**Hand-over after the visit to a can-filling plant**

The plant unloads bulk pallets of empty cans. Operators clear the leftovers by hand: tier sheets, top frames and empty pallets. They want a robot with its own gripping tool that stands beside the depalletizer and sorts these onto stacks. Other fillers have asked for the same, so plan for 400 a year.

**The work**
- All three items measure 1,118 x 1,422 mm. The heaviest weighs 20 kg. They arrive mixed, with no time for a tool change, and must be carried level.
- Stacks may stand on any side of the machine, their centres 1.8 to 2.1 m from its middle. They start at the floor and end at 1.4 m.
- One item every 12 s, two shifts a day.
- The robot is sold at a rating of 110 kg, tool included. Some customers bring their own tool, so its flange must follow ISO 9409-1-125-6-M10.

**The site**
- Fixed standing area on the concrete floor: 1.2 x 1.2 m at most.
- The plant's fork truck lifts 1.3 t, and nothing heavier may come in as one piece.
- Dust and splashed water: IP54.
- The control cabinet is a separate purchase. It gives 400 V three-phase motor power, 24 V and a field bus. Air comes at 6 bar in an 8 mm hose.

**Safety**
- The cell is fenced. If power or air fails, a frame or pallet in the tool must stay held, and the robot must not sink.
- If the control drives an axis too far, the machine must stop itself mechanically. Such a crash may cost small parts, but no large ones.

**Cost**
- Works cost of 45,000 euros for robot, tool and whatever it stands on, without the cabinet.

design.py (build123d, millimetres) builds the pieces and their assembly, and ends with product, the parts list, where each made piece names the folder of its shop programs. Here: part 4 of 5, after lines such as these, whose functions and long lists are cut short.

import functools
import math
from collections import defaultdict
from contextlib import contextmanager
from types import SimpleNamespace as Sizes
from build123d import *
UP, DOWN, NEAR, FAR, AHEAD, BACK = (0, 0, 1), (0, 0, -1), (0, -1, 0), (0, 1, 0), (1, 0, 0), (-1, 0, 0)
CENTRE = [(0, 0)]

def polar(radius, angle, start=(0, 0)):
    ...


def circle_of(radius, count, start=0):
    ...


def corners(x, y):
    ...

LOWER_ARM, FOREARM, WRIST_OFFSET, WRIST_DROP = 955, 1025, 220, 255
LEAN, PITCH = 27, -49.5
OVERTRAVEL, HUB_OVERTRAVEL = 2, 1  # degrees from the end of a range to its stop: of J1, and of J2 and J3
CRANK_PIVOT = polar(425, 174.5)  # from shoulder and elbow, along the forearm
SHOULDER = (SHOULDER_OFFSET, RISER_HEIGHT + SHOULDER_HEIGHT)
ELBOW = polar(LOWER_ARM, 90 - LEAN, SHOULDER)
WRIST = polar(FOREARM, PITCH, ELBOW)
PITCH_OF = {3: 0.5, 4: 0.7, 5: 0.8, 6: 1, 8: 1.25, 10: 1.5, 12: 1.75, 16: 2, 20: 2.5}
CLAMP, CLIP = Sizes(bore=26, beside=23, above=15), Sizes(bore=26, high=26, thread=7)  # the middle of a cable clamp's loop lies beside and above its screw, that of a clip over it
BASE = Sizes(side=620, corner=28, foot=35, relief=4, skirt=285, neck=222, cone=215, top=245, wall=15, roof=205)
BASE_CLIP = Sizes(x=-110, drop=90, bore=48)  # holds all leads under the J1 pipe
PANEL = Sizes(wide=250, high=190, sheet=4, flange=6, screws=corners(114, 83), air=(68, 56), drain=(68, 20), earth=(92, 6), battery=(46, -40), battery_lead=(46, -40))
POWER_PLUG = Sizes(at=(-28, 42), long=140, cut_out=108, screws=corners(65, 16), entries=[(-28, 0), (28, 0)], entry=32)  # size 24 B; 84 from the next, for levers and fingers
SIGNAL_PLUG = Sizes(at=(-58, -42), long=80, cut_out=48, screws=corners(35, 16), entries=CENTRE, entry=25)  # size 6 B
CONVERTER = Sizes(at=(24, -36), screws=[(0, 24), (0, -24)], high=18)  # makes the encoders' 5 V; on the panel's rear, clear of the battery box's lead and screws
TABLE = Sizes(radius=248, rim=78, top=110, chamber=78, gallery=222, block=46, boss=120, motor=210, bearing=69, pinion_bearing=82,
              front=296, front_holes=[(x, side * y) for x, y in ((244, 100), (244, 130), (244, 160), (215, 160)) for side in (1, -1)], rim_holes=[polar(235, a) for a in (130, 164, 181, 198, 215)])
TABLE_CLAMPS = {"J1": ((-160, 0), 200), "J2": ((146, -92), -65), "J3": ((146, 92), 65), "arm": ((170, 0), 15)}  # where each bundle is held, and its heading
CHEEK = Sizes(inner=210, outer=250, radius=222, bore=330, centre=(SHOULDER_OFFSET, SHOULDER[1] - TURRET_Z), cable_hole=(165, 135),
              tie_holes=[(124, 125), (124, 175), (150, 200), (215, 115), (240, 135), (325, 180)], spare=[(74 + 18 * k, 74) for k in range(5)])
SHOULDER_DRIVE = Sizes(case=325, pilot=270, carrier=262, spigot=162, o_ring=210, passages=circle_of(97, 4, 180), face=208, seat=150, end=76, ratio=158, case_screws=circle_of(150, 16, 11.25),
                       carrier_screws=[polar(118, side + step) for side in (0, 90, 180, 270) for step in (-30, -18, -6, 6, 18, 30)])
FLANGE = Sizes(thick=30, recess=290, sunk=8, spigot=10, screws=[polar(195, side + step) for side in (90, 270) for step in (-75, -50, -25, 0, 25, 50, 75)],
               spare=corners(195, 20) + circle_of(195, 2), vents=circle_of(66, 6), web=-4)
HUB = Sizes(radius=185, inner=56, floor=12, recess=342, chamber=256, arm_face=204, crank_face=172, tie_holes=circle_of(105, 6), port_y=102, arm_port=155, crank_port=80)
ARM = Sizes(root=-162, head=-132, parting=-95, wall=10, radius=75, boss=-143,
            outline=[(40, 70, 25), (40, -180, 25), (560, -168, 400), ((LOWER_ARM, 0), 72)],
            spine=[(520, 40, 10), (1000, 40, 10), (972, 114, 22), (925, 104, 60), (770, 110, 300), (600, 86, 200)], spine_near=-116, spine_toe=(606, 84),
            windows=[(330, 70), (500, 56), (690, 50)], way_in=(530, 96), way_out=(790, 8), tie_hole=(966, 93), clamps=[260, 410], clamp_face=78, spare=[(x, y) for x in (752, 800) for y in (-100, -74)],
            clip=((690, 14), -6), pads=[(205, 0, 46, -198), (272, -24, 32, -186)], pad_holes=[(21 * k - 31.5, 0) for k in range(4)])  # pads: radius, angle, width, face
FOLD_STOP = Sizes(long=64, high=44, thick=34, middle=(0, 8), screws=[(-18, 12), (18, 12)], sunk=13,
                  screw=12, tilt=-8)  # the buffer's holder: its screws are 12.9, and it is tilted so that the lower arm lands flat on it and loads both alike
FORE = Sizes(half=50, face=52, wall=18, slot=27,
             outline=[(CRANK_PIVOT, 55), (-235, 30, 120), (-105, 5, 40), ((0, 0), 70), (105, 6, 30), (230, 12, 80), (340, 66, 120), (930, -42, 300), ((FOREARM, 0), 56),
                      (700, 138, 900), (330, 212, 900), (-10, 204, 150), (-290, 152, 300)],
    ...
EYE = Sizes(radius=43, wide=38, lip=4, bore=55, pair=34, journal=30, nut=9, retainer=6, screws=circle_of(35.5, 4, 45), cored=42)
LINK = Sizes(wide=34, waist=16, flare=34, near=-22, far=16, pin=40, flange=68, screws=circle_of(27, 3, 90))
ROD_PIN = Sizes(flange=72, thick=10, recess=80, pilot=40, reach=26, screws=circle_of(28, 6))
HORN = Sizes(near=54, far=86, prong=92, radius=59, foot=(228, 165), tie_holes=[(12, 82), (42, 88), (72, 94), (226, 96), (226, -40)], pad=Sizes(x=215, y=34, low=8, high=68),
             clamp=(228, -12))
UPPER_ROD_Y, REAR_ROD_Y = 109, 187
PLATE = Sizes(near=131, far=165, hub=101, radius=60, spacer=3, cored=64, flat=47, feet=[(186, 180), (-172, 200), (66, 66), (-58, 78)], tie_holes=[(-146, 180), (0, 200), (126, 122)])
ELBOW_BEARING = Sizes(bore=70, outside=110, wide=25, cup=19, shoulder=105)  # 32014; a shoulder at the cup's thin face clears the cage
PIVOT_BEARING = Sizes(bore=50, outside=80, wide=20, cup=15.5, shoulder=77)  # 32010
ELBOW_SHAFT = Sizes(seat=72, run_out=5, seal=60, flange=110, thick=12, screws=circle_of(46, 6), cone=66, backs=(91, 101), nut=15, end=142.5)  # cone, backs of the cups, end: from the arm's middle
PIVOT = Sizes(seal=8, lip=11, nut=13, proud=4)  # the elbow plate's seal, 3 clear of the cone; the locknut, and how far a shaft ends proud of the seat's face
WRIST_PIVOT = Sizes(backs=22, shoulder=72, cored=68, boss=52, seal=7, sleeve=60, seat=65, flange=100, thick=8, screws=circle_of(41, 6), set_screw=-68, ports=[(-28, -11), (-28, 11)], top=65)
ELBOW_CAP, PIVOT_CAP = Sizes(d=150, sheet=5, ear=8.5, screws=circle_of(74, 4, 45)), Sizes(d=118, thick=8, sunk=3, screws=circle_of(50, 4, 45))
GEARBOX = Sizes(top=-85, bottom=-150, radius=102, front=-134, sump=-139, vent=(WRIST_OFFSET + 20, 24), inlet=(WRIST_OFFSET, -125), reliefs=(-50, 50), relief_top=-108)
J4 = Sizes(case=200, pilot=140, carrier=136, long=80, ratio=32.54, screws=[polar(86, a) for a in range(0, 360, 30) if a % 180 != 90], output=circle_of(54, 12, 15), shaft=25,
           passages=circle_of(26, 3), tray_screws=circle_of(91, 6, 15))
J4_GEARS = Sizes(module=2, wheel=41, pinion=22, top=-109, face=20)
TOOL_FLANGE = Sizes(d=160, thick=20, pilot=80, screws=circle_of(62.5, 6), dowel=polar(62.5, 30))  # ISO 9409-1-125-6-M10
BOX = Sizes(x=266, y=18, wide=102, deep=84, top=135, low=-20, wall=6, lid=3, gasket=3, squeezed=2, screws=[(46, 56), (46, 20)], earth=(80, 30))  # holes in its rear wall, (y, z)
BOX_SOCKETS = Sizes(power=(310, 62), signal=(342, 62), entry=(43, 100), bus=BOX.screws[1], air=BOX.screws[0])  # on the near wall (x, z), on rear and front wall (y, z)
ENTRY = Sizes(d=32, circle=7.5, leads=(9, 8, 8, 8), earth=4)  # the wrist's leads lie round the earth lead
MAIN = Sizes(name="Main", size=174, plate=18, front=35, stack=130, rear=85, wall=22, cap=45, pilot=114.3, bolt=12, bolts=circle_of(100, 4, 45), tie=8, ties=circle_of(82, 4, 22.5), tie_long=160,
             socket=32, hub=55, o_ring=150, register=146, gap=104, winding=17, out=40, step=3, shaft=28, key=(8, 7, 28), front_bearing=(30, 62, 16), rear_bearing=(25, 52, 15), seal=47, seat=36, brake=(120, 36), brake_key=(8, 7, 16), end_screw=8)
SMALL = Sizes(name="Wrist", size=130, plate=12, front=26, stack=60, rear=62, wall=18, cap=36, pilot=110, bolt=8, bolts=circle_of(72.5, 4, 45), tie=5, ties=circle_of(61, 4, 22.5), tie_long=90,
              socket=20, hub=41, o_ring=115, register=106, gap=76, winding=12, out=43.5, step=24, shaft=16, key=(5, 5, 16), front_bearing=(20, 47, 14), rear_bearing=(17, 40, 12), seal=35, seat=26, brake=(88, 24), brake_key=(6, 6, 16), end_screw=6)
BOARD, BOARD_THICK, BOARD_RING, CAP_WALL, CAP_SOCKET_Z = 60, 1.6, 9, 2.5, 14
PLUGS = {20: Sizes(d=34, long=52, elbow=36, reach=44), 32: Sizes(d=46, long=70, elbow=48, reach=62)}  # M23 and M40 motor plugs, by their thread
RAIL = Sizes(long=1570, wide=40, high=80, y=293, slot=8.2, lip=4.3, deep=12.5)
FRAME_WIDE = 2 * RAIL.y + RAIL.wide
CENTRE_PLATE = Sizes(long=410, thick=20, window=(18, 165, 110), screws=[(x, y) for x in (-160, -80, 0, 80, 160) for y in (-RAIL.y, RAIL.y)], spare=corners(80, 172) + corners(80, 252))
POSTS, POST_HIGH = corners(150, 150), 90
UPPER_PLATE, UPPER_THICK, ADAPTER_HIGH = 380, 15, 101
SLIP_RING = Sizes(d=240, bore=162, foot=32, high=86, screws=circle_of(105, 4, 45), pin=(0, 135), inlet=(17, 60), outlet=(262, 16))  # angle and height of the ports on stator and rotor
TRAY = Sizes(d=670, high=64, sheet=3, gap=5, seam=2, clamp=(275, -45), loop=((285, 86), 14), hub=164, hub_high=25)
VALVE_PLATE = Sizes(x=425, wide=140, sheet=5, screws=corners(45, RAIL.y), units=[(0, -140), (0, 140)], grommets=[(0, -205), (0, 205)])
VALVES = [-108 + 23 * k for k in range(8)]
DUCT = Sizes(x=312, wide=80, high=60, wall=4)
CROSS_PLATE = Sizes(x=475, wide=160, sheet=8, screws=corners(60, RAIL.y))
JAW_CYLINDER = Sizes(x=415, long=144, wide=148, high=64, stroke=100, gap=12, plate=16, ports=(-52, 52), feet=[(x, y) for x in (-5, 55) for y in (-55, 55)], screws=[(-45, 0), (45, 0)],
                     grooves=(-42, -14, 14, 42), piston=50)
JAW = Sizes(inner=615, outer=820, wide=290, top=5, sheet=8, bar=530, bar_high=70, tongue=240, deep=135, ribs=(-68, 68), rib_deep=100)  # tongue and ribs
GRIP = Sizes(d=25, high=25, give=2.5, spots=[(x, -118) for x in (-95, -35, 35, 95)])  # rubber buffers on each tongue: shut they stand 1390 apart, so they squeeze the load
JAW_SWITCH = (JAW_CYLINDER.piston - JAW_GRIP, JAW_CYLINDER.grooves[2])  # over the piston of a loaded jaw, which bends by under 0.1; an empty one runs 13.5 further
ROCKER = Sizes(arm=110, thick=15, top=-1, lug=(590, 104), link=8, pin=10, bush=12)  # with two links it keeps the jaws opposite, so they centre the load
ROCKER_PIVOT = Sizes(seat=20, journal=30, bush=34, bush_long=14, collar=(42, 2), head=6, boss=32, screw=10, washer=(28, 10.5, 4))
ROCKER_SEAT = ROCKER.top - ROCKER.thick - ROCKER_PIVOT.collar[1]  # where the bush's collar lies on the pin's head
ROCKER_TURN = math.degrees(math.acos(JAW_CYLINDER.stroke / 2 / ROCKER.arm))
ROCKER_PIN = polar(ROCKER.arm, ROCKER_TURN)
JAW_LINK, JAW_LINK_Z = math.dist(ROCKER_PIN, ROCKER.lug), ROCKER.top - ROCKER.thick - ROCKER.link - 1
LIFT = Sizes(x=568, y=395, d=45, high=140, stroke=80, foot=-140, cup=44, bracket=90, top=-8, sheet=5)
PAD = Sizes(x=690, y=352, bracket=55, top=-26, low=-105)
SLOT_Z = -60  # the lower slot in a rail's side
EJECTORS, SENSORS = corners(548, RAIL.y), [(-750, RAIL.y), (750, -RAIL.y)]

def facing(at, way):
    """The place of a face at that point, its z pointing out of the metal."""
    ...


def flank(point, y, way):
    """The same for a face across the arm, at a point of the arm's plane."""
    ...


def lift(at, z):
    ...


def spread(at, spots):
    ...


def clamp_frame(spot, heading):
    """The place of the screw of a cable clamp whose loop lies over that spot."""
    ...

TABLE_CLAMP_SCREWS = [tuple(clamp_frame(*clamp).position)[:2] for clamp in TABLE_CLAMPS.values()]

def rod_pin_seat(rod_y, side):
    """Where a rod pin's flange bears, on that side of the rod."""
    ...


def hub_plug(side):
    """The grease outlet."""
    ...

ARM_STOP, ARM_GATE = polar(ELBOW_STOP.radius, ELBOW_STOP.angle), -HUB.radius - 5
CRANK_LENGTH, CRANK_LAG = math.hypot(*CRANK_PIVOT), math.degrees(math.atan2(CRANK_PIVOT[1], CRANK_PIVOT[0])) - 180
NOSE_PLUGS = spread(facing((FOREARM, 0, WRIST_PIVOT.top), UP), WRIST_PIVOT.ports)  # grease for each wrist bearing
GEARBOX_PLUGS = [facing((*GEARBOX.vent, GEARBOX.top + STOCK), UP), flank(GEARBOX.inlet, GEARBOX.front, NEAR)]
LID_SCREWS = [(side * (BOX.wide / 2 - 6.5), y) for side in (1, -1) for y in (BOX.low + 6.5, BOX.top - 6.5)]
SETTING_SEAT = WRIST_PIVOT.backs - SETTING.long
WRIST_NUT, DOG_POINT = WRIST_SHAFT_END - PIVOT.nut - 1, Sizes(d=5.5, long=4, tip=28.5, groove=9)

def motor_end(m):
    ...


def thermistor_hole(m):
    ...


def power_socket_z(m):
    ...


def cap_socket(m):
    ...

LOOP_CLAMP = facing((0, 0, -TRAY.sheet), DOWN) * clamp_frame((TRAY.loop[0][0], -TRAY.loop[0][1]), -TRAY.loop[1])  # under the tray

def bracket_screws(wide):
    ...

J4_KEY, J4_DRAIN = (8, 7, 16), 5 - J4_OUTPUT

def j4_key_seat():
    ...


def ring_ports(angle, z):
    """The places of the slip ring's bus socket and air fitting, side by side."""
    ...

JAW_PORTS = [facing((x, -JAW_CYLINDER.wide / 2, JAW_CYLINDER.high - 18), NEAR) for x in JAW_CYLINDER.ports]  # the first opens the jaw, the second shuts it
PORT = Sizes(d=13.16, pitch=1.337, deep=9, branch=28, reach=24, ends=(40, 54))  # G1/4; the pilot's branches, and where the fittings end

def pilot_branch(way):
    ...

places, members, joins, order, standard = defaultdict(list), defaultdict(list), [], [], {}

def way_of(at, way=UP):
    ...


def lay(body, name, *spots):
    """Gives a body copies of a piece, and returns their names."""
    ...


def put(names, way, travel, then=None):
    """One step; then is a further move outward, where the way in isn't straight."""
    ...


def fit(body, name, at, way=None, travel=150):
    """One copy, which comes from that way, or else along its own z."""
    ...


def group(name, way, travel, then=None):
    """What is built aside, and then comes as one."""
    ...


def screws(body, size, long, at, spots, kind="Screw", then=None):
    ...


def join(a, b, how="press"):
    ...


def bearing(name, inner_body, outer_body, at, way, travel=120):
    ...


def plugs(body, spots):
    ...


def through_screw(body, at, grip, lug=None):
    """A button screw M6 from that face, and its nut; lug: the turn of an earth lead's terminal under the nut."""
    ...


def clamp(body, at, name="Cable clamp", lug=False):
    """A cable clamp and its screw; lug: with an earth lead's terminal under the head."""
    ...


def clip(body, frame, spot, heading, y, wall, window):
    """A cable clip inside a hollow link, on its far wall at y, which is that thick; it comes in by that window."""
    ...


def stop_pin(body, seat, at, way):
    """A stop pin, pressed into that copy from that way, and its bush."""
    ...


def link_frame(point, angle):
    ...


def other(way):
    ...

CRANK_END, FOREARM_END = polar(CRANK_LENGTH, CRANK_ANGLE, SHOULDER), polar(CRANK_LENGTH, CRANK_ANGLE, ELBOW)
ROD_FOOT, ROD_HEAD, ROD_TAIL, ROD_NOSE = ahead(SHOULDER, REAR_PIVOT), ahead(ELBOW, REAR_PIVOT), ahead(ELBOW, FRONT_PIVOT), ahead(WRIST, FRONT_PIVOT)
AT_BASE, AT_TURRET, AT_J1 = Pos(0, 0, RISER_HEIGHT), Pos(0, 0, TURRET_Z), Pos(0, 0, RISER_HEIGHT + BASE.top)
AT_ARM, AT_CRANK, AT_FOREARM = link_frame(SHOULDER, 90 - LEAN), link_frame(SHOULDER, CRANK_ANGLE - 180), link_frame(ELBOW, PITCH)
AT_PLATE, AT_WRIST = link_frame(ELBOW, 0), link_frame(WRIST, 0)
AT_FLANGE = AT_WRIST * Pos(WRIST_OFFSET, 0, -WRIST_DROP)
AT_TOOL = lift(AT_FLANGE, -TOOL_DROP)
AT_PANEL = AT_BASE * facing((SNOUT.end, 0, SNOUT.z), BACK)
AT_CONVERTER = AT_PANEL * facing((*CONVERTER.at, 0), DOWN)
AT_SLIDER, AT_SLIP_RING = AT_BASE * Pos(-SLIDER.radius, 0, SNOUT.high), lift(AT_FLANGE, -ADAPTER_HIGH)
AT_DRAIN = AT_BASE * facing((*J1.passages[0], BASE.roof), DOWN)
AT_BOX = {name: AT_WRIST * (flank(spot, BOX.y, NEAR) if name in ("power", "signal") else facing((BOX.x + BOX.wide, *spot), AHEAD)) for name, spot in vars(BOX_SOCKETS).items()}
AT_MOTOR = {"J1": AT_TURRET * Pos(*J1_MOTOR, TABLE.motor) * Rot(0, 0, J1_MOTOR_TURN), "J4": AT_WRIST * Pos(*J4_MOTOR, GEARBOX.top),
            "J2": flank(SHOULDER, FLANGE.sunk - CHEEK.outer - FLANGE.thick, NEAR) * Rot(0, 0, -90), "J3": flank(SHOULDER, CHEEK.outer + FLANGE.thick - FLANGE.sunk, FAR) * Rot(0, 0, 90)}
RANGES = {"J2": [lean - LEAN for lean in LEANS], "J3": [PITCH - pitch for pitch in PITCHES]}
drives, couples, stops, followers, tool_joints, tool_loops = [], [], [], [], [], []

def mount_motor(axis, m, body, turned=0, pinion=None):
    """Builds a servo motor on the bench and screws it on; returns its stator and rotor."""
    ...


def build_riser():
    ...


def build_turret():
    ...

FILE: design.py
def build_shoulder(axis, body, name, frame, way, speed):
    d, side = SHOULDER_DRIVE, way[1]
    motor = AT_MOTOR[axis]
    fixed, moving = lift(motor, d.face - CHEEK.outer - FLANGE.thick + FLANGE.sunk), frame * flank((0, 0), side * d.face, way)
    with group(body, UP, 520):
        fit(body, name, frame)
        plugs(body, [frame * at for at in [hub_plug(side)] + spread(flank((0, 0), -HUB.inner, FAR), HUB.tie_holes if axis == "J2" else [])])
        if axis == "J2":
            stop_pin(body, name + "-1", frame * flank(ARM_STOP, -HUB.inner, FAR), FAR)
    with group(axis + " reducer", way, 220):
        case, _, shaft = put(lay(body, "Shoulder case", moving) + lay("turret", "Shoulder carrier", fixed) + lay(axis + " rotor", "Shoulder input", fixed), way, 100)
        fit(body, "Case O-ring", lift(moving, d.seat - d.face - 8.7), other(way), 90)
        fit("turret", "Shoulder O-ring", lift(fixed, -0.95), way, 70)
    screws(body, 12, 55, lift(moving, d.seat - d.face + 35), d.case_screws)
    flange = flank(SHOULDER, side * CHEEK.outer, way) * Rot(0, 0, 90 + 90 * side)
    fit("turret", "Shoulder flange", flange)
    screws("turret", 16, 40, lift(flange, FLANGE.thick - 12), FLANGE.screws)
    screws("turret", 12, 80, motor, d.carrier_screws)
    plugs("turret", [lift(flange, FLANGE.thick - FLANGE.sunk) * Pos(*d.passages[0])])
    stops.extend({"joint": axis, "at": end + math.copysign(HUB_OVERTRAVEL, end), "between": [name + "-1", f"Stop bush-{1 + (side > 0)}"]} for end in RANGES[axis])
    # 30 N m x 158 x 0.8; with 110 kg on the flange, weight asks 2400 N m of J2 and 1650 of J3 at most, and full speed in 0.3 s 6400 and 5600.
    drives.append({"joint": axis, "by": mount_motor(axis, MAIN, "turret"), "rated": 3800, "peak": 10000, "speed": speed, "brake": True})
    couples.append({"follows": axis + " rotor", "drive": axis, "ratio": -side * d.ratio, "between": [shaft, case], "unit": True})


def build_elbow():
    """The shaft is pressed through the first cone while a tube backs that cone through the empty second cup. The second cone follows, with the anvil on the shaft's flange."""
    s, near = ELBOW_SHAFT, lambda y: AT_ARM * flank((LOWER_ARM, 0), -y, NEAR)
    clip("lower arm", AT_ARM, *ARM.clip, -HUB.inner - ARM.wall, ARM.wall - 1, ARM.way_out)
    join(fit("lower arm", "Elbow seal", near(HUB.inner)), "Lower arm-1")
    first = bearing("Elbow bearing", "forearm", "lower arm", AT_ARM * flank((LOWER_ARM, 0), -s.backs[0], FAR), NEAR)
    fit("lower arm", "Cup spacer", near(s.backs[0]))
    cup = fit("lower arm", "Elbow bearing outer", near(s.backs[1]), travel=120)
    with group("forearm with its shaft", FAR, 120):
        forearm = fit("forearm", "Forearm", AT_FOREARM)
        shaft = fit("forearm", "Elbow shaft", AT_FOREARM * flank((0, 0), FORE.face, NEAR), FAR, 200)
        join(shaft, forearm)
        screws("forearm", 8, 30, AT_FOREARM * flank((0, 0), FORE.face + s.thick, FAR), s.screws)
        for spot, heading, window in FORE.clips:
            clip("forearm", AT_FOREARM, spot, heading, FORE.half - FORE.wall, FORE.wall, FORE.windows[window][0])
        earth = AT_FOREARM * flank(FORE.earth, FORE.half, FAR)
        fit("forearm", "Earth lug", earth, travel=15)
        screws("forearm", 6, 12, lift(earth, 1), CENTRE, "Button")
        build_nose(forearm)
        fit("forearm", "Seal runner", near(FORE.face))
        pad = AT_FOREARM * flank(FORE.buffer, -FORE.face, NEAR)
        holder = fit("forearm", "Buffer holder", pad * Rot(0, 0, FOLD_STOP.tilt))
        screws("forearm", FOLD_STOP.screw, 40, lift(pad, FOLD_STOP.thick - FOLD_STOP.sunk), FORE.buffer_screws)
        join(fit("forearm", "Buffer", lift(pad, 5)), holder, "glue")
    cone = fit("forearm", "Elbow bearing inner", near(s.backs[1]), travel=120)
    for inner, outer in (first, (cone, cup)):
        joins.extend([[inner, shaft, "press"], [outer, "Lower arm-1", "press"]])
    fit("forearm", "Locknut M70", near(s.backs[1] + ELBOW_BEARING.wide), travel=40)
    fit("lower arm", "Cup ring", near(s.backs[1] + ELBOW_BEARING.cup), travel=40)
    fit("lower arm", "Elbow cap", near(-ARM.boss), travel=40)
    screws("lower arm", 6, 16, near(ELBOW_CAP.sheet - ARM.boss), ELBOW_CAP.screws)
    with group("elbow plate with its bearings", FAR, 80):
        plate, back = fit("elbow plate", "Elbow plate", AT_PLATE), PLATE.hub + PIVOT.lip + PIVOT_BEARING.wide
        join(fit("elbow plate", "Plate seal", flank(ELBOW, PLATE.hub, FAR), travel=80), plate)
        first = bearing("Pivot bearing", "forearm", "elbow plate", flank(ELBOW, back, NEAR), FAR, 80)
        fit("elbow plate", "Plate spacer", flank(ELBOW, back, FAR), travel=60)
        second = bearing("Pivot bearing", "forearm", "elbow plate", flank(ELBOW, back + PLATE.spacer, FAR), FAR, 80)
    for inner, outer in (first, second):
        joins.extend([[inner, shaft, "press"], [outer, plate, "press"]])
    close_pivot("forearm", "elbow plate", flank(ELBOW, PLATE.far, FAR))


def build_nose(forearm):
    """The wrist's bearings stand back to back in the forearm's nose; the seals keep the cones in until the shaft comes."""
    w, at = WRIST_PIVOT, lambda y, way: AT_FOREARM * flank((FOREARM, 0), way[1] * y, way)
    for way in (NEAR, FAR):
        join(bearing("Pivot bearing", "wrist", "forearm", at(w.backs, way), way, 60)[1], forearm)
        join(fit("forearm", "Wrist seal", at(FORE.face - w.seal, way), travel=20), forearm)
        if way == NEAR:
            fit("wrist", "Cone spacer", at(0, FAR), travel=100)
            fit("wrist", "Setting ring", at(SETTING_SEAT, FAR), travel=60)
    plugs("forearm", [AT_FOREARM * port for port in NOSE_PLUGS])


def close_pivot(shaft_body, cap_body, face):
    """The nut sets the bearings' preload, and locks itself: a slotted socket turns it from the front."""
    fit(shaft_body, "Locknut M50", lift(face, PIVOT.proud - PIVOT.nut - 1), travel=30)
    fit(cap_body, "Pivot cap", face, travel=30)
    screws(cap_body, 5, 16, lift(face, PIVOT_CAP.thick - PIVOT_CAP.sunk), PIVOT_CAP.screws, "Button")


def build_drive_link():
    frame = link_frame(CRANK_END, 90 - LEAN)
    ends = (("crank", AT_CRANK * flank((-CRANK_LENGTH, 0), 0, FAR), 0), ("forearm", AT_FOREARM * flank(CRANK_PIVOT, 0, FAR), LOWER_ARM))
    inners = []
    with group("drive link with its bearings", way_of(frame), 260):
        link = fit("drive link", "Drive link", frame)
        for body, _, x in ends:
            face = frame * flank((x, 0), LINK.far, FAR)
            join(fit("drive link", "Rod seal", lift(face, -EYE.wide), travel=60), link)
            inner, outer = bearing("Rod bearing", body, "drive link", lift(face, -EYE.pair), FAR, 60)
            join(outer, link)
            inners.append(inner)
            retainer = fit("drive link", "Link retainer", face, travel=20)
            join(fit("drive link", "Rod seal", lift(face, 1), travel=20), retainer)
            screws("drive link", 5, 16, lift(face, EYE.retainer), EYE.screws, "Button")
    for (body, at, _), inner in zip(ends, inners):
        pin = fit(body, "Link pin", at * facing((0, 0, FORE.face), DOWN), FAR, 80)
        screws(body, 6, 16, lift(at, FORE.face + 6), LINK.screws)
        bush = at * facing((0, 0, LINK.near + EYE.lip), DOWN)
        sleeve, fork = fit(body, "Link bush", bush, travel=40), body.capitalize() + "-1"
        joins.extend([[inner, pin, "press"], [pin, fork, "press"], [sleeve, fork, "press"], [sleeve, pin, "press"]])
        screws(body, 10, 30, lift(bush, FORE.half + LINK.near + EYE.lip - 11), CENTRE)

def build_wrist():
    axis, g = AT_WRIST * Pos(WRIST_OFFSET, 0, GEARBOX.bottom), J4_GEARS
    wheel_at = axis * Rot(0, 0, -90)
    with group("wrist with its drive", way_of(AT_FOREARM, AHEAD), 130):
        housing = fit("wrist", "Wrist housing", AT_WRIST)
        plugs("wrist", [AT_WRIST * at for at in GEARBOX_PLUGS])
        clamp("wrist", AT_WRIST * flank(HORN.clamp, HORN.near, NEAR) * Rot(0, 0, 90))
        with group("J4 reducer", DOWN, 70):
            _, carrier, shaft = put(lay("wrist", "J4 case", axis) + lay("tool", "J4 carrier", axis) + lay("J4 gear", "J4 input", wheel_at), UP, 100)
            fit("wrist", "O-ring 150", lift(axis, -0.5), travel=60)
            plugs("tool", [axis * facing((0, 0, J4_DRAIN), DOWN)])
            join(fit("J4 gear", "Hub key", wheel_at * j4_key_seat(), travel=20), shaft)
            wheel = fit("J4 gear", "J4 wheel", lift(wheel_at, g.top - g.face - GEARBOX.bottom), travel=40)
            join(wheel, shaft, "glue")  # the key drives it, and retaining compound keeps it from sliding
        screws("wrist", 8, 45, axis * facing((0, 0, -30), DOWN), J4.screws)
        flange = fit("tool", "Tool flange", AT_FLANGE, DOWN, 30)
        screws("tool", 8, 25, AT_FLANGE * facing((0, 0, 9), DOWN), [(x, -y) for x, y in J4.output])
        join(fit("tool", "Dowel 10x24", AT_FLANGE * Pos(*TOOL_FLANGE.dowel, -14), DOWN, 30), flange)

        def pinion(at):
            low = at * facing((0, 0, -SMALL.step - g.face), DOWN)  # the shaft ends 0.5 inside the pinion, so the washer clamps it
            fit("J4 rotor", "J4 pinion", lift(at, -SMALL.step - g.face), DOWN, 40)
            fit("J4 rotor", "End washer", low, travel=20)
            screws("J4 rotor", 6, 12, lift(low, 2), CENTRE)

        by = mount_motor("J4", SMALL, "wrist", 90 + 180 / g.pinion, pinion)
    drives.append({"joint": "J4", "by": by, "rated": 390, "peak": 1200, "speed": 420, "brake": True})
    couples.extend([{"follows": "J4 gear", "drive": "J4", "ratio": J4.ratio, "between": [shaft, carrier], "unit": True},
                    {"follows": "J4 rotor", "drive": "J4 gear", "ratio": -g.wheel / g.pinion, "between": ["J4 pinion-1", wheel]}])
    w, pivot = WRIST_PIVOT, flank(WRIST, 0, NEAR)
    fit("wrist", "Wrist shaft", pivot, FAR, 210)
    screws("wrist", 8, 25, flank(WRIST, HORN.prong + w.thick, FAR), w.screws)
    fit("wrist", "Wrist sleeve", pivot, travel=70)
    close_pivot("wrist", "wrist", lift(pivot, HORN.prong))
    fit("wrist", "Set screw M8x30", AT_WRIST * Pos(0, w.set_screw, DOG_POINT.tip + 30), travel=40)
    box = AT_WRIST * Plane((BOX.x + BOX.wide / 2, BOX.y, 0), x_dir=BACK, z_dir=FAR).location
    rear = lambda spot: AT_WRIST * facing((BOX.x, *spot), BACK)
    with group("wrist box with its earth", AHEAD, 60):
        walls = fit("wrist", "Wrist box", box, UP, 40)
        join(fit("wrist", "Entry seal", rear(BOX_SOCKETS.entry), travel=20), walls)
        through_screw("wrist", rear(BOX.earth), BOX.wall, -90)
    screws("wrist", 6, 16, AT_WRIST * facing((BOX.x + BOX.wall, 0, 0), AHEAD), BOX.screws)
    for name, socket in (("Power socket", "power"), ("Signal socket", "signal"), ("Conduit socket", "bus"), ("Air union", "air")):
        fit("wrist", name, AT_BOX[socket], travel=14)
    fit("wrist", "Wrist box gasket", lift(box, BOX.deep + BOX.squeezed - BOX.gasket), travel=30)
    fit("wrist", "Wrist box lid", lift(box, BOX.deep + BOX.squeezed), travel=30)
    screws("wrist", 4, 12, lift(box, BOX.deep + BOX.squeezed + BOX.lid), LID_SCREWS)


def build_rod(body, name, start, angle, long, y, carriers):
    """A levelling rod with its two pins; carriers: the bodies that hold the pins."""
    frame = Pos(0, y, 0) * link_frame(start, angle)
    ends = [(carrier, frame * flank((x, 0), way[1] * EYE.wide / 2, way), way, polar(x, angle, start)) for carrier, x, way in zip(carriers, (0, long), (NEAR, FAR))]
    inners = []
    with group(body + " with its bearings", way_of(frame), 150):
        rod = fit(body, name, frame)
        for carrier, face, way, _ in ends:
            join(fit(body, "Rod seal", lift(face, -EYE.wide), travel=60), rod)
            inner, outer = bearing("Rod bearing", carrier, body, lift(face, -EYE.pair), way, 60)
            join(outer, rod)
            inners.append(inner)
    for (carrier, face, way, point), inner in zip(ends, inners):
        seat = rod_pin_seat(y, -way[1])
        join(inner, fit(carrier, "Rod pin", flank(point, seat, way), other(way), 90))
        screws(carrier, 6, 16, lift(flank(point, seat, other(way)), ROD_PIN.thick - 6), ROD_PIN.screws)
        fit(carrier, "Locknut KMK6", face, travel=15)
        fit(body, "Rod cap", face, travel=15)
        screws(body, 5, 16, lift(face, 6.5), EYE.screws, then=(-400, 0, 0) if carrier == "turret" else None)


def slot_screws(at, spots, long, grip, end):
    """Slot nuts, slid in from the rail's end, and later their screws."""
    put(lay("tool", "Slot nut", *spread(at, spots)), end, RAIL.long)
    return lambda: screws("tool", 8, long, lift(at, grip), spots)


def build_tool():
    t, under = AT_TOOL, AT_TOOL * facing((0, 0, -RAIL.high), DOWN)
    rail_side = lambda side: t * flank((0, SLOT_Z), side * FRAME_WIDE / 2, FAR if side > 0 else NEAR)
    both = lambda x, spots: [(side * x + dx, y) for side in (1, -1) for dx, y in spots]
    under_tray = lift(AT_FLANGE, -TRAY.sheet)
    fit("wrist", "Tray hub", AT_FLANGE, DOWN, 40)
    with group("tray", DOWN, 40):
        floor = fit("wrist", "Tray floor", under_tray)
        join(fit("wrist", "Tray rim", under_tray * Rot(0, 0, TRAY.gap / 2)), floor, "weld")
        fit("wrist", "Tray clamp", AT_FLANGE * Pos(*TRAY.clamp), travel=70)
        through_screw("wrist", AT_FLANGE * Pos(*TRAY.clamp, 2), 2 + TRAY.sheet)
        fit("wrist", "Tray clamp", AT_FLANGE * LOOP_CLAMP, travel=40)
        through_screw("wrist", AT_FLANGE * LOOP_CLAMP * facing((0, 0, -TRAY.sheet), DOWN), 2 + TRAY.sheet)
        screws("wrist", 10, 30, AT_FLANGE, [SLIP_RING.pin])
        fit("wrist", "Thin nut M10", under_tray * facing((*SLIP_RING.pin, 0), DOWN), travel=30)
    screws("wrist", 6, 40, under_tray * facing((0, 0, 0), DOWN), [(x, -y) for x, y in J4.tray_screws], "Button")
    fit("tool", "Adapter", AT_SLIP_RING, DOWN, 40)
    with group("tool frame", DOWN, 120):
        put(lay("tool", "Rail", *spread(lift(t, -RAIL.high / 2), [(0, RAIL.y), (0, -RAIL.y)])), UP, 100)
        centre = slot_screws(t, CENTRE_PLATE.screws, 30, CENTRE_PLATE.thick, AHEAD)
        ducts, plates = [], []
        for side, end in ((1, AHEAD), (-1, BACK)):
            mine = lambda spots: [s for s in spots if s[0] * side > 0]
            ducts.append(slot_screws(t, mine(corners(DUCT.x, RAIL.y)), 16, DUCT.wall, end))
            plates.append(slot_screws(t, mine(both(VALVE_PLATE.x, VALVE_PLATE.screws) + EJECTORS + SENSORS), 16, VALVE_PLATE.sheet, end))
        cross = slot_screws(under, both(CROSS_PLATE.x, CROSS_PLATE.screws), 20, CROSS_PLATE.sheet, AHEAD)
        on_side = both(LIFT.x, [(dx, 0) for dx in bracket_screws(LIFT.bracket)]) + both(PAD.x, [(dx, 0) for dx in bracket_screws(PAD.bracket)])
        brackets = [slot_screws(rail_side(side), on_side, 16, LIFT.sheet, AHEAD) for side in (1, -1)]
        fit("tool", "Centre plate", t)
        centre()
        screws("tool", 8, 20, lift(t, CENTRE_PLATE.thick), CENTRE_PLATE.spare)
        put(lay("tool", "Duct", *spread(lift(t, DUCT.high / 2), both(DUCT.x, CENTRE))) + lay("tool", "Ejector", *spread(t, EJECTORS)), UP, 100)
        for side in (1, -1):
            plate = fit("tool", "Valve plate", t * Pos(side * VALVE_PLATE.x, 0), travel=100)
            for bush in put(lay("tool", "Grommet", *spread(t * Pos(side * VALVE_PLATE.x, 0, VALVE_PLATE.sheet), VALVE_PLATE.grommets)), UP, 20):
                join(bush, plate)
        put(lay("tool", "Cross plate", *[tool_half(side) * Pos(CROSS_PLATE.x, 0, -RAIL.high - CROSS_PLATE.sheet) for side in (1, -1)]), DOWN, 40)
        cross()
        for side, end in ((1, AHEAD), (-1, BACK)):
            build_jaw(side, end)
        put(lay("tool", "Jaw sensor", *[t * Pos(x, y) * Rot(0, 0, 0 if y > 0 else 180) for x, y in SENSORS]), UP, 60)
        for tighten in ducts + plates:
            tighten()
        on_plate = lift(t, VALVE_PLATE.sheet)
        put(lay("tool", "Valve terminal", on_plate * Pos(VALVE_PLATE.x, 0)) + lay("tool", "Input block", on_plate * Pos(-VALVE_PLATE.x, 0)), UP, 100)
        screws("tool", 5, 16, lift(on_plate, 10), both(VALVE_PLATE.x, VALVE_PLATE.units))
        for side in (1, -1):
            angle = lambda s, x: t * Pos(x, side * FRAME_WIDE / 2, s.top - LIFT.sheet) * Rot(0, 0, 90 - 90 * side)
            put(lay("tool", "Lift bracket", angle(LIFT, LIFT.x), angle(LIFT, -LIFT.x)) + lay("tool", "Pad bracket", angle(PAD, PAD.x), angle(PAD, -PAD.x)), (0, side, 0), 40)
        for tighten in brackets:
            tighten()
        pads = corners(PAD.x, PAD.y)
        with_nut = lambda z, way: put(lay("tool", "Thin nut M12", *spread(lift(t, z), pads)), way, 30)
        for x, y in pads:
            with group(f"pad {len(places['Press pad']) + 1}", DOWN, 50):
                fit("tool", "Press pad", t * Pos(x, y, PAD.low))
                fit("tool", "Thin nut M12", t * Pos(x, y, PAD.top - LIFT.sheet - 6), travel=50)
        with_nut(PAD.top, UP)
        for k, (x, y) in enumerate(corners(LIFT.x, LIFT.y)):
            build_lift(f"cup {k + 1}", t * Pos(x, y) * Rot(0, 0, 180 if x > 0 else 0))
        put(lay("tool", "Post", *spread(lift(t, CENTRE_PLATE.thick), POSTS)), UP, 40)
        screws("tool", 12, 40, t * facing((0, 0, 0), DOWN), POSTS)
        upper = lift(t, CENTRE_PLATE.thick + POST_HIGH)
        with group("upper plate with its slip ring", UP, 60):
            fit("tool", "Upper plate", upper)
            put(lay("wrist", "Slip ring stator", AT_SLIP_RING) + lay("tool", "Slip ring rotor", AT_SLIP_RING), UP, 60)
            screws("tool", 8, 30, upper * facing((0, 0, 0), DOWN), SLIP_RING.screws)
        screws("tool", 12, 35, lift(upper, UPPER_THICK), POSTS)
    screws("tool", 10, 130, upper * facing((0, 0, 0), DOWN), TOOL_FLANGE.screws)
    with group("jaw rocker", way_of(t * Rot(0, 0, 105), AHEAD), 90, (0, 0, -150)):
        low = lift(t, ROCKER.top - ROCKER.thick) * Rot(0, 0, ROCKER_TURN)
        rocker = fit("jaw rocker", "Jaw rocker", low)
        join(fit("jaw rocker", "Rocker bush", low, DOWN, 30), rocker)
    p, on_top = ROCKER_PIVOT, lift(t, CENTRE_PLATE.thick)
    fit("tool", "Rocker pin", t, DOWN, 60)
    put(lay("tool", "Thick washer M10", on_top), UP, 20, (0, -400, 0))
    screws("tool", p.screw, 60, t * facing((0, 0, ROCKER_SEAT - p.head), DOWN), CENTRE)
    put(lay("tool", "Nut M10", lift(on_top, p.washer[2])), UP, 20, (0, -400, 0))
    put(lay("jaw rocker", "Shoulder screw 10x10", *spread(low * facing((0, 0, 0), DOWN), circle_of(ROCKER.arm, 2))), DOWN, 30)
    tool_joints.append(hinge("jaw rocker", "tool", "jaw rocker", low, UP))


def tool_half(side):
    return AT_TOOL * Rot(0, 0, 90 - 90 * side)


def build_jaw(side, end):
    name, half = "front jaw" if side > 0 else "rear jaw", tool_half(side)
    at = half * Pos(JAW_CYLINDER.x, 0, -RAIL.high)
    with group(name + " cylinder", end, 300):
        by = put(lay("tool", "Jaw cylinder", at) + lay(name, "Jaw rods", at), UP, 100)
        join(fit("tool", "Cylinder switch", at * Pos(*JAW_SWITCH, JAW_CYLINDER.high - 4), travel=20), by[0], "clamp")
        fit("tool", "Check valve", at * JAW_PORTS[1], travel=20)
    screws("tool", 8, 20, at * facing((0, 0, -CROSS_PLATE.sheet), DOWN), JAW_CYLINDER.feet)
    with group(name, end, JAW_LINK + 200):
        plate = fit(name, "Jaw plate", half * Pos(JAW.inner, 0, JAW.top - JAW.sheet) * Rot(0, 0, -90))
        blade = half * Plane((JAW.outer + JAW.sheet, 0, 0), x_dir=NEAR, z_dir=BACK).location
        tongue, pin = fit(name, "Jaw blade", blade, end, 100), half * Pos(*ROCKER.lug, JAW_LINK_Z - 1)
        ribs = put(lay(name, "Jaw rib", *[half * flank((0, 0), y + JAW.sheet / 2, NEAR) for y in JAW.ribs]), DOWN, 120)
        lug = fit(name, "Jaw lug", lift(pin, -ROCKER.thick), other(end), 30)
        joins.extend([[tongue, plate, "weld"], [lug, plate, "weld"], *([web, to, "weld"] for web in ribs for to in (plate, tongue))])
        put(lay(name, "Grip buffer", *spread(lift(blade, JAW.sheet), GRIP.spots)), other(end), 30)
        put(lay(name, "Nylon nut M6", *[at * facing((0, 0, 0), DOWN) for at in spread(blade, GRIP.spots)]), end, 20)
        run_x, run_y = ROCKER.lug[0] - ROCKER_PIN[0], ROCKER.lug[1] - ROCKER_PIN[1]
        rod, frame = name + " link", half * Pos(*ROCKER_PIN, JAW_LINK_Z) * Rot(0, 0, math.degrees(math.atan2(run_y, run_x)))
        with group(rod, UP, 40):
            link = fit(rod, "Jaw link", frame)
            for bush in put(lay(rod, "Flanged bush", frame, frame * Pos(JAW_LINK, 0)), DOWN, 20):
                join(bush, link)
        fit(name, "Shoulder screw 10x10", pin, travel=30)
    tool_joints.append(hinge(rod, name, rod, pin, UP))
    tool_loops.append({"between": [rod, "jaw rocker"], "at": tuple(frame.position), "axis": UP})
    screws(name, 8, 20, half * facing((JAW.inner + JAW.sheet, 0, JAW_CYLINDER.high / 2 - RAIL.high), AHEAD), JAW_CYLINDER.screws)
    tool_joints.append({"name": name, "type": "slide", "on": "tool", "moves": name, "at": tuple(lift(at, JAW_CYLINDER.high / 2).position), "axis": other(end), "range": [0, JAW_CYLINDER.stroke]})
    # Each cylinder pulls 990 N at 6 bar, and stays shut if current or air fails; at a friction of 0.6 both jaws hold 1190 N, and 23 kg at 25 m/s2 sideways ask 620 with their weight.
    if side > 0:  # the rocker makes one axis of both jaws, and their valves switch together
        drives.append({"joint": name, "by": by, "rated": 990, "peak": 990, "speed": 300})
    stops.extend({"joint": name, "at": s, "between": by} for s in (0, JAW_CYLINDER.stroke))


def build_lift(name, at):
    """A cylinder that lowers one vacuum cup; x points from it to the cup."""
    by = put(lay("tool", "Lift cylinder", lift(at, LIFT.top)) + lay(name, "Lift rod", lift(at, LIFT.top)), UP, 160)
    fit("tool", "Thin nut M20", lift(at, LIFT.top - LIFT.sheet - 10), DOWN, 140)
    foot = lift(at, LIFT.foot - LIFT.sheet)
    with group(name, DOWN, 40):
        fit(name, "Cup plate", foot)
        fit(name, "Vacuum cup", foot * Pos(LIFT.cup, 0), DOWN, 40)
        fit(name, "Thin nut M10", foot * Pos(LIFT.cup, 0, LIFT.sheet), travel=30)
    screws(name, 8, 16, foot * facing((0, 0, 0), DOWN), CENTRE)
    tool_joints.append({"name": name, "type": "slide", "on": "tool", "moves": name, "at": tuple(lift(at, LIFT.top).position), "axis": UP, "range": [0, LIFT.stroke]})
    drives.append({"joint": name, "by": by, "rated": 590, "peak": 590, "speed": 400})
    stops.extend({"joint": name, "at": s, "between": by} for s in (0, LIFT.stroke))


def build():
    build_riser()
    build_turret()
    build_shoulder("J2", "lower arm", "Lower arm", AT_ARM, NEAR, 130)
    build_shoulder("J3", "crank", "Crank", AT_CRANK, FAR, 140)
    build_elbow()
    build_drive_link()
    build_wrist()
    build_rod("rear rod", "Rear rod", ROD_FOOT, 90 - LEAN, LOWER_ARM, REAR_ROD_Y, ("turret", "elbow plate"))
    build_rod("upper rod", "Upper rod", ROD_TAIL, PITCH, FOREARM, UPPER_ROD_Y, ("elbow plate", "wrist"))
    for x in ARM.clamps:
        clamp("lower arm", AT_ARM * Pos(x, ARM.parting, ARM.clamp_face), lug=x == ARM.clamps[-1])
    build_tool()
    way = trunk_way()
    tie("Harness tie", way.back, (2, 5))
    tie("Loop tie", tool_loop(), (1, 2, 3, 4))
    tie("Conduit tie", front_conduit(), range(5, 12))


def tie(name, way, marks):
    """Cable ties at those points of a way."""
    for k in marks:
        body, point = way[k]
        order.append({"put": lay(body, name, Plane(point, z_dir=headings(way)[k]).location), "in_place": "tied"})


def hinge(name, on, moves, at, axis=FAR, **more):
    point = tuple(at.position) if isinstance(at, Location) else (at[0], at[2] if len(at) > 2 else 0, at[1])
    return {"name": name, "type": "hinge", "on": on, "moves": moves, "at": point, "axis": axis, **more}


def tapped(size, spots, z0, z1, pitch=None, male=False):
    return [{"male": male, "d": size, "pitch": pitch or PITCH_OF[size], "from": [x, y, z0], "to": [x, y, z1]} for x, y in spots]


def port_thread(at, deep, male=False):
    return {"male": male, "d": PORT.d, "pitch": PORT.pitch, "from": list(at.position), "to": list(lift(at, -deep).position)}


def made(name, material, finish, **more):
    return {name: {"folder": name.lower().replace(" ", "_"), "material": material, "finish": finish, **more}}


def bought(name, what, grams=None, finish="steel", **more):
    return {name: {"bought": what, "finish": finish, **({"grams": grams} if grams else {}), **more}}


def rolling(name, what, grams):
    return {**bought(name + " inner", what, round(0.35 * grams)), **bought(name + " outer", what, round(0.65 * grams))}


# ---------------------------------------------------------------- Cables and hoses

DARK, AMBER, GREEN, EARTH, HOSE, LEMON = "black rubber", "#f0531c plastic", "#b9c24a plastic", "#5fae2e plastic", "#d8262c plastic", "#e8c81e plastic"


def run(body, frame, *points):
    return [(body, (frame * Pos(*point)).position) for point in points]


def plug(body, at, z, straight=18):
    """The first length of a lead, which leaves that height of a plug along its z."""
    return run(body, at, (0, 0, z), (0, 0, z + math.copysign(straight, z)))


def headings(way):
    ends = [way[0], *way, way[-1]]
    unit = lambda v: v.normalized() if v.length else v
    return [(unit(b - a) + unit(c - b)).normalized() for (_, a), (_, b), (_, c) in zip(ends, ends[1:], ends[2:])]


def strand(way, angle, radius):
    """One lead of a bundle that follows that way."""
    across, up = polar(radius, angle)
    normals = [heading.cross(Vector(FAR)).normalized() for heading in headings(way)]
    return [(body, point + n.cross(heading) * across + n * up) for (body, point), heading, n in zip(way, headings(way), normals)]


def cable(d, finish, way):
    digits = lambda v, n: [round(c, n) for c in v]
    return {"d": d, "finish": finish, "through": [[body, digits(point, 1), digits(heading, 3)] for (body, point), heading in zip(way, headings(way))]}


def motor_leads(axis, m, body):
    """The leads inside a motor (three phases; the pairs of brake and thermistor; the encoder's), and the first lengths of its power and its signal cable."""
    rear, back = lift(AT_MOTOR[axis], m.front + m.stack), lift(AT_MOTOR[axis], motor_end(m))
    z, wall, hole = power_socket_z(m), m.size / 2 - 13, thermistor_hole(m)
    phase, socket = 4.5 if m is MAIN else 3, PLUGS[m.socket]
    inside = [*(cable(phase, DARK, run(body, rear, (wall, y, z - 2), (m.register / 2 - 6, y, z - 5), (m.register / 2 - 8, y, m.winding))) for y in (-phase, 0, phase)),
              cable(3, HOSE, run(body, rear, (wall, 0, z + 3), (m.register / 2 - 6, 3, z + 5), (*polar(m.brake[0] / 2, 16), z + 8))),
              cable(3, DARK, run(body, back, (wall - 0.4, 0, CAP_SOCKET_Z), (wall - 10, 1, CAP_SOCKET_Z), (25, 3, BOARD_RING + BOARD_THICK + 3))),
              cable(2, LEMON, run(body, rear, *[(*hole, up) for up in (m.winding, m.rear - m.wall - 8, m.rear - 8, m.rear + 2)], (hole[0] - 6, -11, m.rear + 10), (24, -9, m.rear + BOARD_RING + BOARD_THICK + 3)))]
    return inside, plug(body, rear * facing((m.size / 2 + socket.elbow, 0, z), DOWN), socket.reach), plug(body, back * cap_socket(m), 48)


def on_table(name, across=0):
    """Through one of the clamps on the turret's table."""
    return run("turret", lift(AT_TURRET, TABLE.top) * clamp_frame(*TABLE_CLAMPS[name]), *[(x, CLAMP.beside + across, CLAMP.above) for x in (-14, 14)])


def trunk_way():
    """The way of the wrist's leads. They are clamped on both sides of each joint, and lie in a sleeve where they bend between the clamps inside the links.
    The bow in front of the table gives what J2 winds onto its hub: 1170 lie between the clamps, and the furthest lean takes 1000. The bow under the nose gives what J3 winds round it"""
    back, low = ARM.parting + CLAMP.beside, ARM.clamp_face + CLAMP.above
    round_hub = lambda radius, angle: (polar(radius, angle, CHEEK.centre)[0], back, polar(radius, angle, CHEEK.centre)[1])
    clipped = lambda spot, heading, y: [(x, y, z) for x, z in (polar(along, heading, spot) for along in (-14, 14))]
    inside = FORE.half - FORE.wall - CLIP.high
    first, second, third = (clipped(spot, heading, inside) for spot, heading, _ in FORE.clips)
    arm, forearm, wrist = (functools.partial(run, body, at) for body, at in (("lower arm", AT_ARM), ("forearm", AT_FOREARM), ("wrist", AT_WRIST)))
    horn = HORN.clamp[0] - CLAMP.beside, HORN.near - CLAMP.above
    return Sizes(
        table=run("turret", AT_TURRET, (28, -4, 160), (85, -10, 156)) + on_table("arm"),
        shoulder=run("turret", AT_TURRET, (230, 24, 127), *[(*polar(82, a, (300, -30)), 133 + (90 - a) / 6) for a in range(105, -106, -35)], (222, -92, 168), (164, -78, 185), (112, -72, 228), round_hub(222, 210), round_hub(200, 182)),
        back=run("turret", AT_TURRET, round_hub(192, 152)) + arm((96, back, 165), (170, back, 115), (ARM.clamps[0] - 12, back, low), (ARM.clamps[0] + 12, back, low), (sum(ARM.clamps) / 2, back, low),
                                                                 (ARM.clamps[1] - 12, back, low), (ARM.clamps[1] + 12, back, low)),
        way_in=arm((485, -92, 92), (535, -95, 62), (600, -95, 30)),
        clip=arm(*clipped(*ARM.clip, -HUB.inner - ARM.wall - CLIP.high)),
        elbow=arm((745, -88, 9), (790, -62, 8), (822, -18, 44)) + forearm((-75, 0, -128), (-155, 0, -52), (-172, 0, 35), (-128, 4, 112), (-70, inside, 143)),
        forearm=forearm(*first, (130, inside, 160), *second), tip=forearm((437, inside, 120), (712, inside, 66), *third),
        wrist=forearm((872, 4, 10), (898, 2, -22), (928, 0, -62), (980, 0, -72)) + wrist((-40, 4, -68), (-8, 40, -134), (44, 46, -160), (80, 34, -140), (98, 24, -86)),
        horn=wrist((145, 32, -50), (190, 38, -46), (*horn, HORN.clamp[1] - 14), (*horn, HORN.clamp[1] + 14), (200, 39, 48), (216, 41, 90), (BOX.x - 14, *BOX_SOCKETS.entry), (BOX.x + 14, *BOX_SOCKETS.entry)))

def arm_harness():
    leads, power, signal = [], {}, {}
    for axis in AT_MOTOR:
        inside, power[axis], signal[axis] = motor_leads(axis, *((SMALL, "wrist") if axis == "J4" else (MAIN, "turret")))
        leads += inside
    panel = lift(AT_PANEL, PANEL.sheet)
    pole = lambda connector, dx, dy=0: plug("ground", panel * Pos(connector.at[0] + dx, connector.at[1] + dy), -14, 30)
    union = lambda spot: plug("ground", panel * Pos(*spot), -11, 30)

    def riser(start, in_clip, angle):
        """From the connector panel through the base's clip, and up through the hollow J1 reducer."""
        (x, y), (across, up), z = polar(29, angle), polar(*in_clip), BASE.roof - BASE_CLIP.drop
        return (start + run("ground", AT_BASE, *[(BASE_CLIP.x + dx, across, z + up) for dx in (-14, 14)], (x - 20, (y + across) / 2, z + up / 2 + 26), (x, y, BASE.roof - 14), (x, y, BASE.top))
                + run("turret", AT_TURRET, (x, y, 0), (x, y, TABLE.top - 10)))

    on_turret = lambda *points: run("turret", AT_TURRET, *points)
    leads += [cable(16, DARK, riser(pole(POWER_PLUG, -38), (9.3, 90), 180) + on_turret((-52, 2, 158), (-105, 10, 152)) + on_table("J1", 4.5)
                    + on_turret((-218, -52, 132), (-218, -150, 160), (-176, -226, 215), (-146, -236, 275)) + power["J1"][::-1]),
              cable(7, DARK, riser(pole(SIGNAL_PLUG, -14, -8), (19.5, 126), 144) + on_turret((-48, 20, 160), (-105, 24, 154)) + on_table("J1", -8)
                    + on_turret((-230, -45, 135), (-232, -155, 165), (-208, -250, 255), (-198, -288, 410)) + signal["J1"][::-1])]
    x, z = CHEEK.cable_hole
    for axis, side, poles, clips, angles in (("J2", -1, (-14, -5), (210, 150), (0, 36)), ("J3", 1, (10, 4), (330, 174), (72, 108))):
        for k, (d, end, start) in enumerate(((16, power, pole(POWER_PLUG, poles[0])), (7, signal, pole(SIGNAL_PLUG, poles[1], -8)))):
            way = on_turret((44 + 10 * k, side * (24 - 12 * k) + 14 * (side > 0), 158), (104 + 16 * k, side * (44 - 8 * k), 150)) + on_table(axis, side * (4.5, -8)[k])
            way += on_turret((x + 14 * k - 6, side * 160, z - 2), (x + 14 * k - 6, side * 265, z), (190, side * (330 + 60 * k), z + 14), (250, side * (380 + 125 * k), 205))
            leads.append(cable(d, DARK, riser(start, ((9.3, 19.5)[k], clips[k]), angles[k]) + way + end[axis][::-1]))
    way = trunk_way()
    trunk = [point for part in vars(way).values() for point in part]
    for k, (finish, start, in_clip, turn_at, end, shank) in enumerate(((AMBER, pole(POWER_PLUG, 34), 270, (304, 66, 92), "power", -13), (AMBER, pole(SIGNAL_PLUG, 13, -8), 54, (325, 66, 95), "signal", -11),
                                                                       (DARK, pole(SIGNAL_PLUG, 13, 8), 28, (312, 44, 55), "bus", -11), (GREEN, union(PANEL.air), 2, (302, 50, 78), "air", -11))):
        leads.append(cable(ENTRY.leads[k], finish, riser(start, (19.5, in_clip), 216 + 36 * k) + strand(trunk, 135 + 90 * k, ENTRY.circle) + run("wrist", AT_WRIST, turn_at)
                           + plug("wrist", AT_BOX[end], shank, 14)[::-1]))
    leads += [cable(CLAMP.bore, DARK, sleeved) for sleeved in (way.shoulder, way.way_in, way.elbow, way.wrist)]
    (ex, ez), stud = FORE.earth, run("wrist", AT_WRIST, (BOX.x + BOX.wall + 3, BOX.earth[0], BOX.earth[1] + 20))
    lug = run("forearm", AT_FOREARM, (ex + 20, FORE.half + 3, ez), (ex + 45, FORE.half + 2, ez + 6), (ex + 60, FORE.half - 14, ez + 10))
    leads += [cable(4, HOSE, plug("ground", panel * Pos(*PANEL.battery_lead), -0.1, 40) + pole(SIGNAL_PLUG, -14, 8)[::-1]),
              cable(4, DARK, plug("ground", AT_CONVERTER * Pos(0, -12), CONVERTER.high, 12) + run("ground", AT_PANEL, (-40, -20, -42)) + pole(SIGNAL_PLUG, -2, 8)[::-1]),
              cable(8, GREEN, plug("ground", AT_DRAIN, 28, 20) + run("ground", AT_BASE, (-110, 64, 125)) + union(PANEL.drain)[::-1]),
              cable(4, EARTH, run("ground", AT_PANEL, (PANEL.earth[0], PANEL.earth[1] + 20, -3), (PANEL.earth[0] - 3, 36, -12), (70, 39, -30), (40, 41, -38)) + plug("ground", panel * Pos(*POWER_PLUG.at) * Pos(47, 0), -14, 12)[::-1]),
              cable(ENTRY.earth, EARTH, run("lower arm", AT_ARM, (ARM.clamps[-1] + 20, ARM.parting, 83)) + way.way_in + way.clip + way.elbow + way.forearm + run("forearm", AT_FOREARM, (370, 16, 128)) + lug[::-1]),
              cable(ENTRY.earth, EARTH, lug + way.tip + way.wrist + way.horn + run("wrist", AT_WRIST, (296, 62, 96), (282, 80, 74)) + stud),
              cable(3, EARTH, stud + run("wrist", AT_WRIST, (282, 76, 66), (300, 52, 60), (BOX_SOCKETS.power[0] - 4, BOX.y + 13, BOX_SOCKETS.power[1] - 4))),
              cable(9, DARK, plug("wrist", AT_BOX["power"] * facing((0, 0, PLUGS[20].elbow), NEAR), PLUGS[20].reach) + run("wrist", AT_WRIST, (322, -10, -48), (338, -36, -70)) + power["J4"][::-1]),
              cable(7, DARK, plug("wrist", AT_BOX["signal"], 48, 10) + run("wrist", AT_WRIST, (368, -58, 48), (378, -66, 70)) + signal["J4"][::-1])]
    return leads + tool_harness(plug("wrist", AT_BOX["bus"], 62), plug("wrist", AT_BOX["air"], 28, 34))


def tool_loop(y=0):
    """The tool's bus and air hose, tied side by side from the wrist box round the tray's rim to the clamp under it."""
    held = run("wrist", AT_FLANGE * LOOP_CLAMP, *[(x, CLAMP.beside - y, CLAMP.above) for x in (14, -14)])
    return run("wrist", AT_WRIST, *[(x, across + y, z) for x, across, z in ((480, 44, 16), (545, 58, -18), (600, 80, -85), (624, 94, -160), (620, 102, -222), (580, 101, -268))]) + held


def front_conduit():
    """From the valve terminal along the near rail to the input block."""
    x = VALVE_PLATE.x
    along = [(step, -345, 18 + 22 * (step / 340) ** 2) for step in range(330, -331, -110)]
    return run("tool", AT_TOOL, (x + 20, 125, 50), (x + 40, 175, 70), (x + 110, 120, 105), (x + 130, -90, 100), (x + 60, -270, 75), *along, (25 - x, -255, 48), (18 - x, -175, 32), (12 - x, -125, 22))


def tool_harness(bus, air):
    tool, x, top = lambda *points: run("tool", AT_TOOL, *points), VALVE_PLATE.x, VALVE_PLATE.sheet
    outlets = [plug("tool", AT_TOOL * facing((x, y, top + z), AHEAD), 60, 14) for y in VALVES for z in (15, 26)]
    inlets = [plug("tool", AT_TOOL * Pos(dx - x, y, top), 70, 14) for y in range(-90, 100, 45) for dx in (-15, 15)]
    lane = lambda side, out, z: [(along, side * (FRAME_WIDE / 2 + out), z) for along in (340, 0, -340)]
    across = lambda side, k: [(x + 25, side * 240, 90 + 8 * k), (x - 25, side * 305, 60 + 8 * k), *lane(side, 11, 40 + 8 * k), (25 - x, side * 300, 62 + 8 * k), (-x, side * 215, 95 + 8 * k)]
    (bus_in, air_in), (bus_out, air_out) = ([plug(body, AT_SLIP_RING * port, long) for port, long in zip(ring_ports(*at), (48, 28))] for body, at in (("wrist", SLIP_RING.inlet), ("tool", SLIP_RING.outlet)))
    leads = [cable(16, DARK, bus + tool_loop(4) + bus_in[::-1]), cable(8, DARK, air + tool_loop(-8) + air_in[::-1]),
             cable(16, DARK, bus_out + tool((-34, -240, 122), (-12, -296, 76), (70, -328, 64), (320, -322, 98), (x - 35, -200, 126), (x - 25, -40, 150), (x - 14, 30, 168), (x - 3, 88, 142), (x, 100, top + 80))),
             cable(8, DARK, air_out + tool((-10, -222, 126), (6, -282, 58), (80, -322, 44), (330, -325, 78), (x - 20, -250, 50), (x, -175, 28), (x, -125, 25))),
             cable(22, DARK, front_conduit())]
    for k, (cx, cy) in enumerate(((1, -1), (-1, -1), (-1, 1), (1, 1))):
        name, cylinder = f"cup {corners(1, 1).index((cx, cy)) + 1}", AT_TOOL * Pos(cx * LIFT.x, cy * LIFT.y, LIFT.top)
        ejector = AT_TOOL * Pos(cx * EJECTORS[0][0], cy * RAIL.y)
        ends = [plug("tool", ejector * Pos(-26 * cx, 0), 56)] + [plug("tool", cylinder * facing((0, 0, z), (-cx, 0, 0)), 36) for z in (10, LIFT.high - 12)]
        for n, end in enumerate(ends):
            start, high = outlets[((4, 0, 1), (5, 2, 3), (10, 12, 13), (11, 14, 15))[k][n]], 62 + 7 * n + (0 if cx > 0 else 22)
            way = tool((x + 100, (start[0][1].Y + cy * 215) / 2, high), (x + 55, cy * 255, high + 18))
            way += tool(*lane(cy, 14 + 7 * n, 2 if cy < 0 else 30)) if cx < 0 else []
            leads.append(cable(6, HOSE if cx > 0 else DARK, start + way + tool((cx * (LIFT.x - 92), cy * (LIFT.y - (85, 30, 25)[n]), (105, 22, 110)[n])) + end[::-1]))
        leads += [cable(8, HOSE, plug("tool", ejector * Pos(26 * cx, 0), 56) + tool((cx * 535, cy * 325, 105), (cx * 470, cy * 400, 60), (cx * 465, cy * 440, -30))
                        + plug(name, AT_TOOL * Pos(cx * (LIFT.x - LIFT.cup), cy * LIFT.y, LIFT.foot - LIFT.sheet), 22, 28)[::-1]),
                  cable(4, DARK, plug("tool", ejector * facing((0, 0, 25), (0, -cy, 0)), 17) + tool(*(across(cy, 0) if cx > 0 else [(-490, cy * 180, 85)]))
                        + inlets[(1, 0, 8, 9)[k]][::-1])]
    for first, side in ((6, 1), (8, -1)):
        ports = [tool_half(side) * Pos(JAW_CYLINDER.x, 0, -RAIL.high) * port for port in JAW_PORTS]
        for n, port in enumerate(ports):
            end = plug("tool", port, PORT.ends[n])
            bush = side * (x + 8 * n - 4), side * VALVE_PLATE.grommets[0][1]
            way = [(x + 105, -70, 50 + 8 * n), (x + 60, -170, 62 + 8 * n)] if side > 0 else [(x + 95, 60, 70 + 8 * n), *across(1, 1 + n)[:-1]]
            leads.append(cable(6, DARK, outlets[first + n] + tool(*way, (*bush, 30), (*bush, -8), (side * (x + 68 * n - 42), side * -182, -34)) + end[::-1]))
        leads.append(cable(4, DARK, plug("tool", ports[0] * pilot_branch(AHEAD), PORT.reach) + plug("tool", ports[1] * pilot_branch(BACK), PORT.reach)[::-1]))
        (sx, sy), z = JAW_SWITCH, JAW_CYLINDER.high - RAIL.high - 2
        under = run("tool", tool_half(side), *[(JAW_CYLINDER.x + sx - back, sy, z) for back in (12, 44)], (316, 46, z - 22), (330, 120, z - 36), (390, 185, z - 26), (x, VALVE_PLATE.grommets[1][1], -10), (x, VALVE_PLATE.grommets[1][1], 30))
        leads.append(cable(3, DARK, under + tool(*(across(1, 3) if side > 0 else [(-x - 30, -150, 100)])) + inlets[7 if side > 0 else 2][::-1]))
    for (sx, sy), inlet, way in zip(SENSORS, (6, 3), ([(-620, 150, 120), (-520, 90, 125)], [(640, -190, 125), *across(-1, 2)])):
        leads.append(cable(5, LEMON if sx < 0 else DARK, plug("tool", AT_TOOL * Pos(sx, sy - math.copysign(128, sy)), 70) + tool(*way) + inlets[inlet][::-1]))
    return leads


YELLOW, GREY, ORANGE, BLACK, RED = "#f7d117 paint", "#565b61 paint", "#f2590d paint", "#17181a paint", "#d81e28 plastic"
S235, S355 = "mild steel S235", "structural steel S355"
IRON, CAST_AL, AL, SHEET_AL, SHAFT, GEAR = "ductile iron", "aluminium A356", "aluminium 6061-T6", "aluminium 5052-H32", "alloy steel 42CrMo4", "case-hardening steel 16MnCr5"
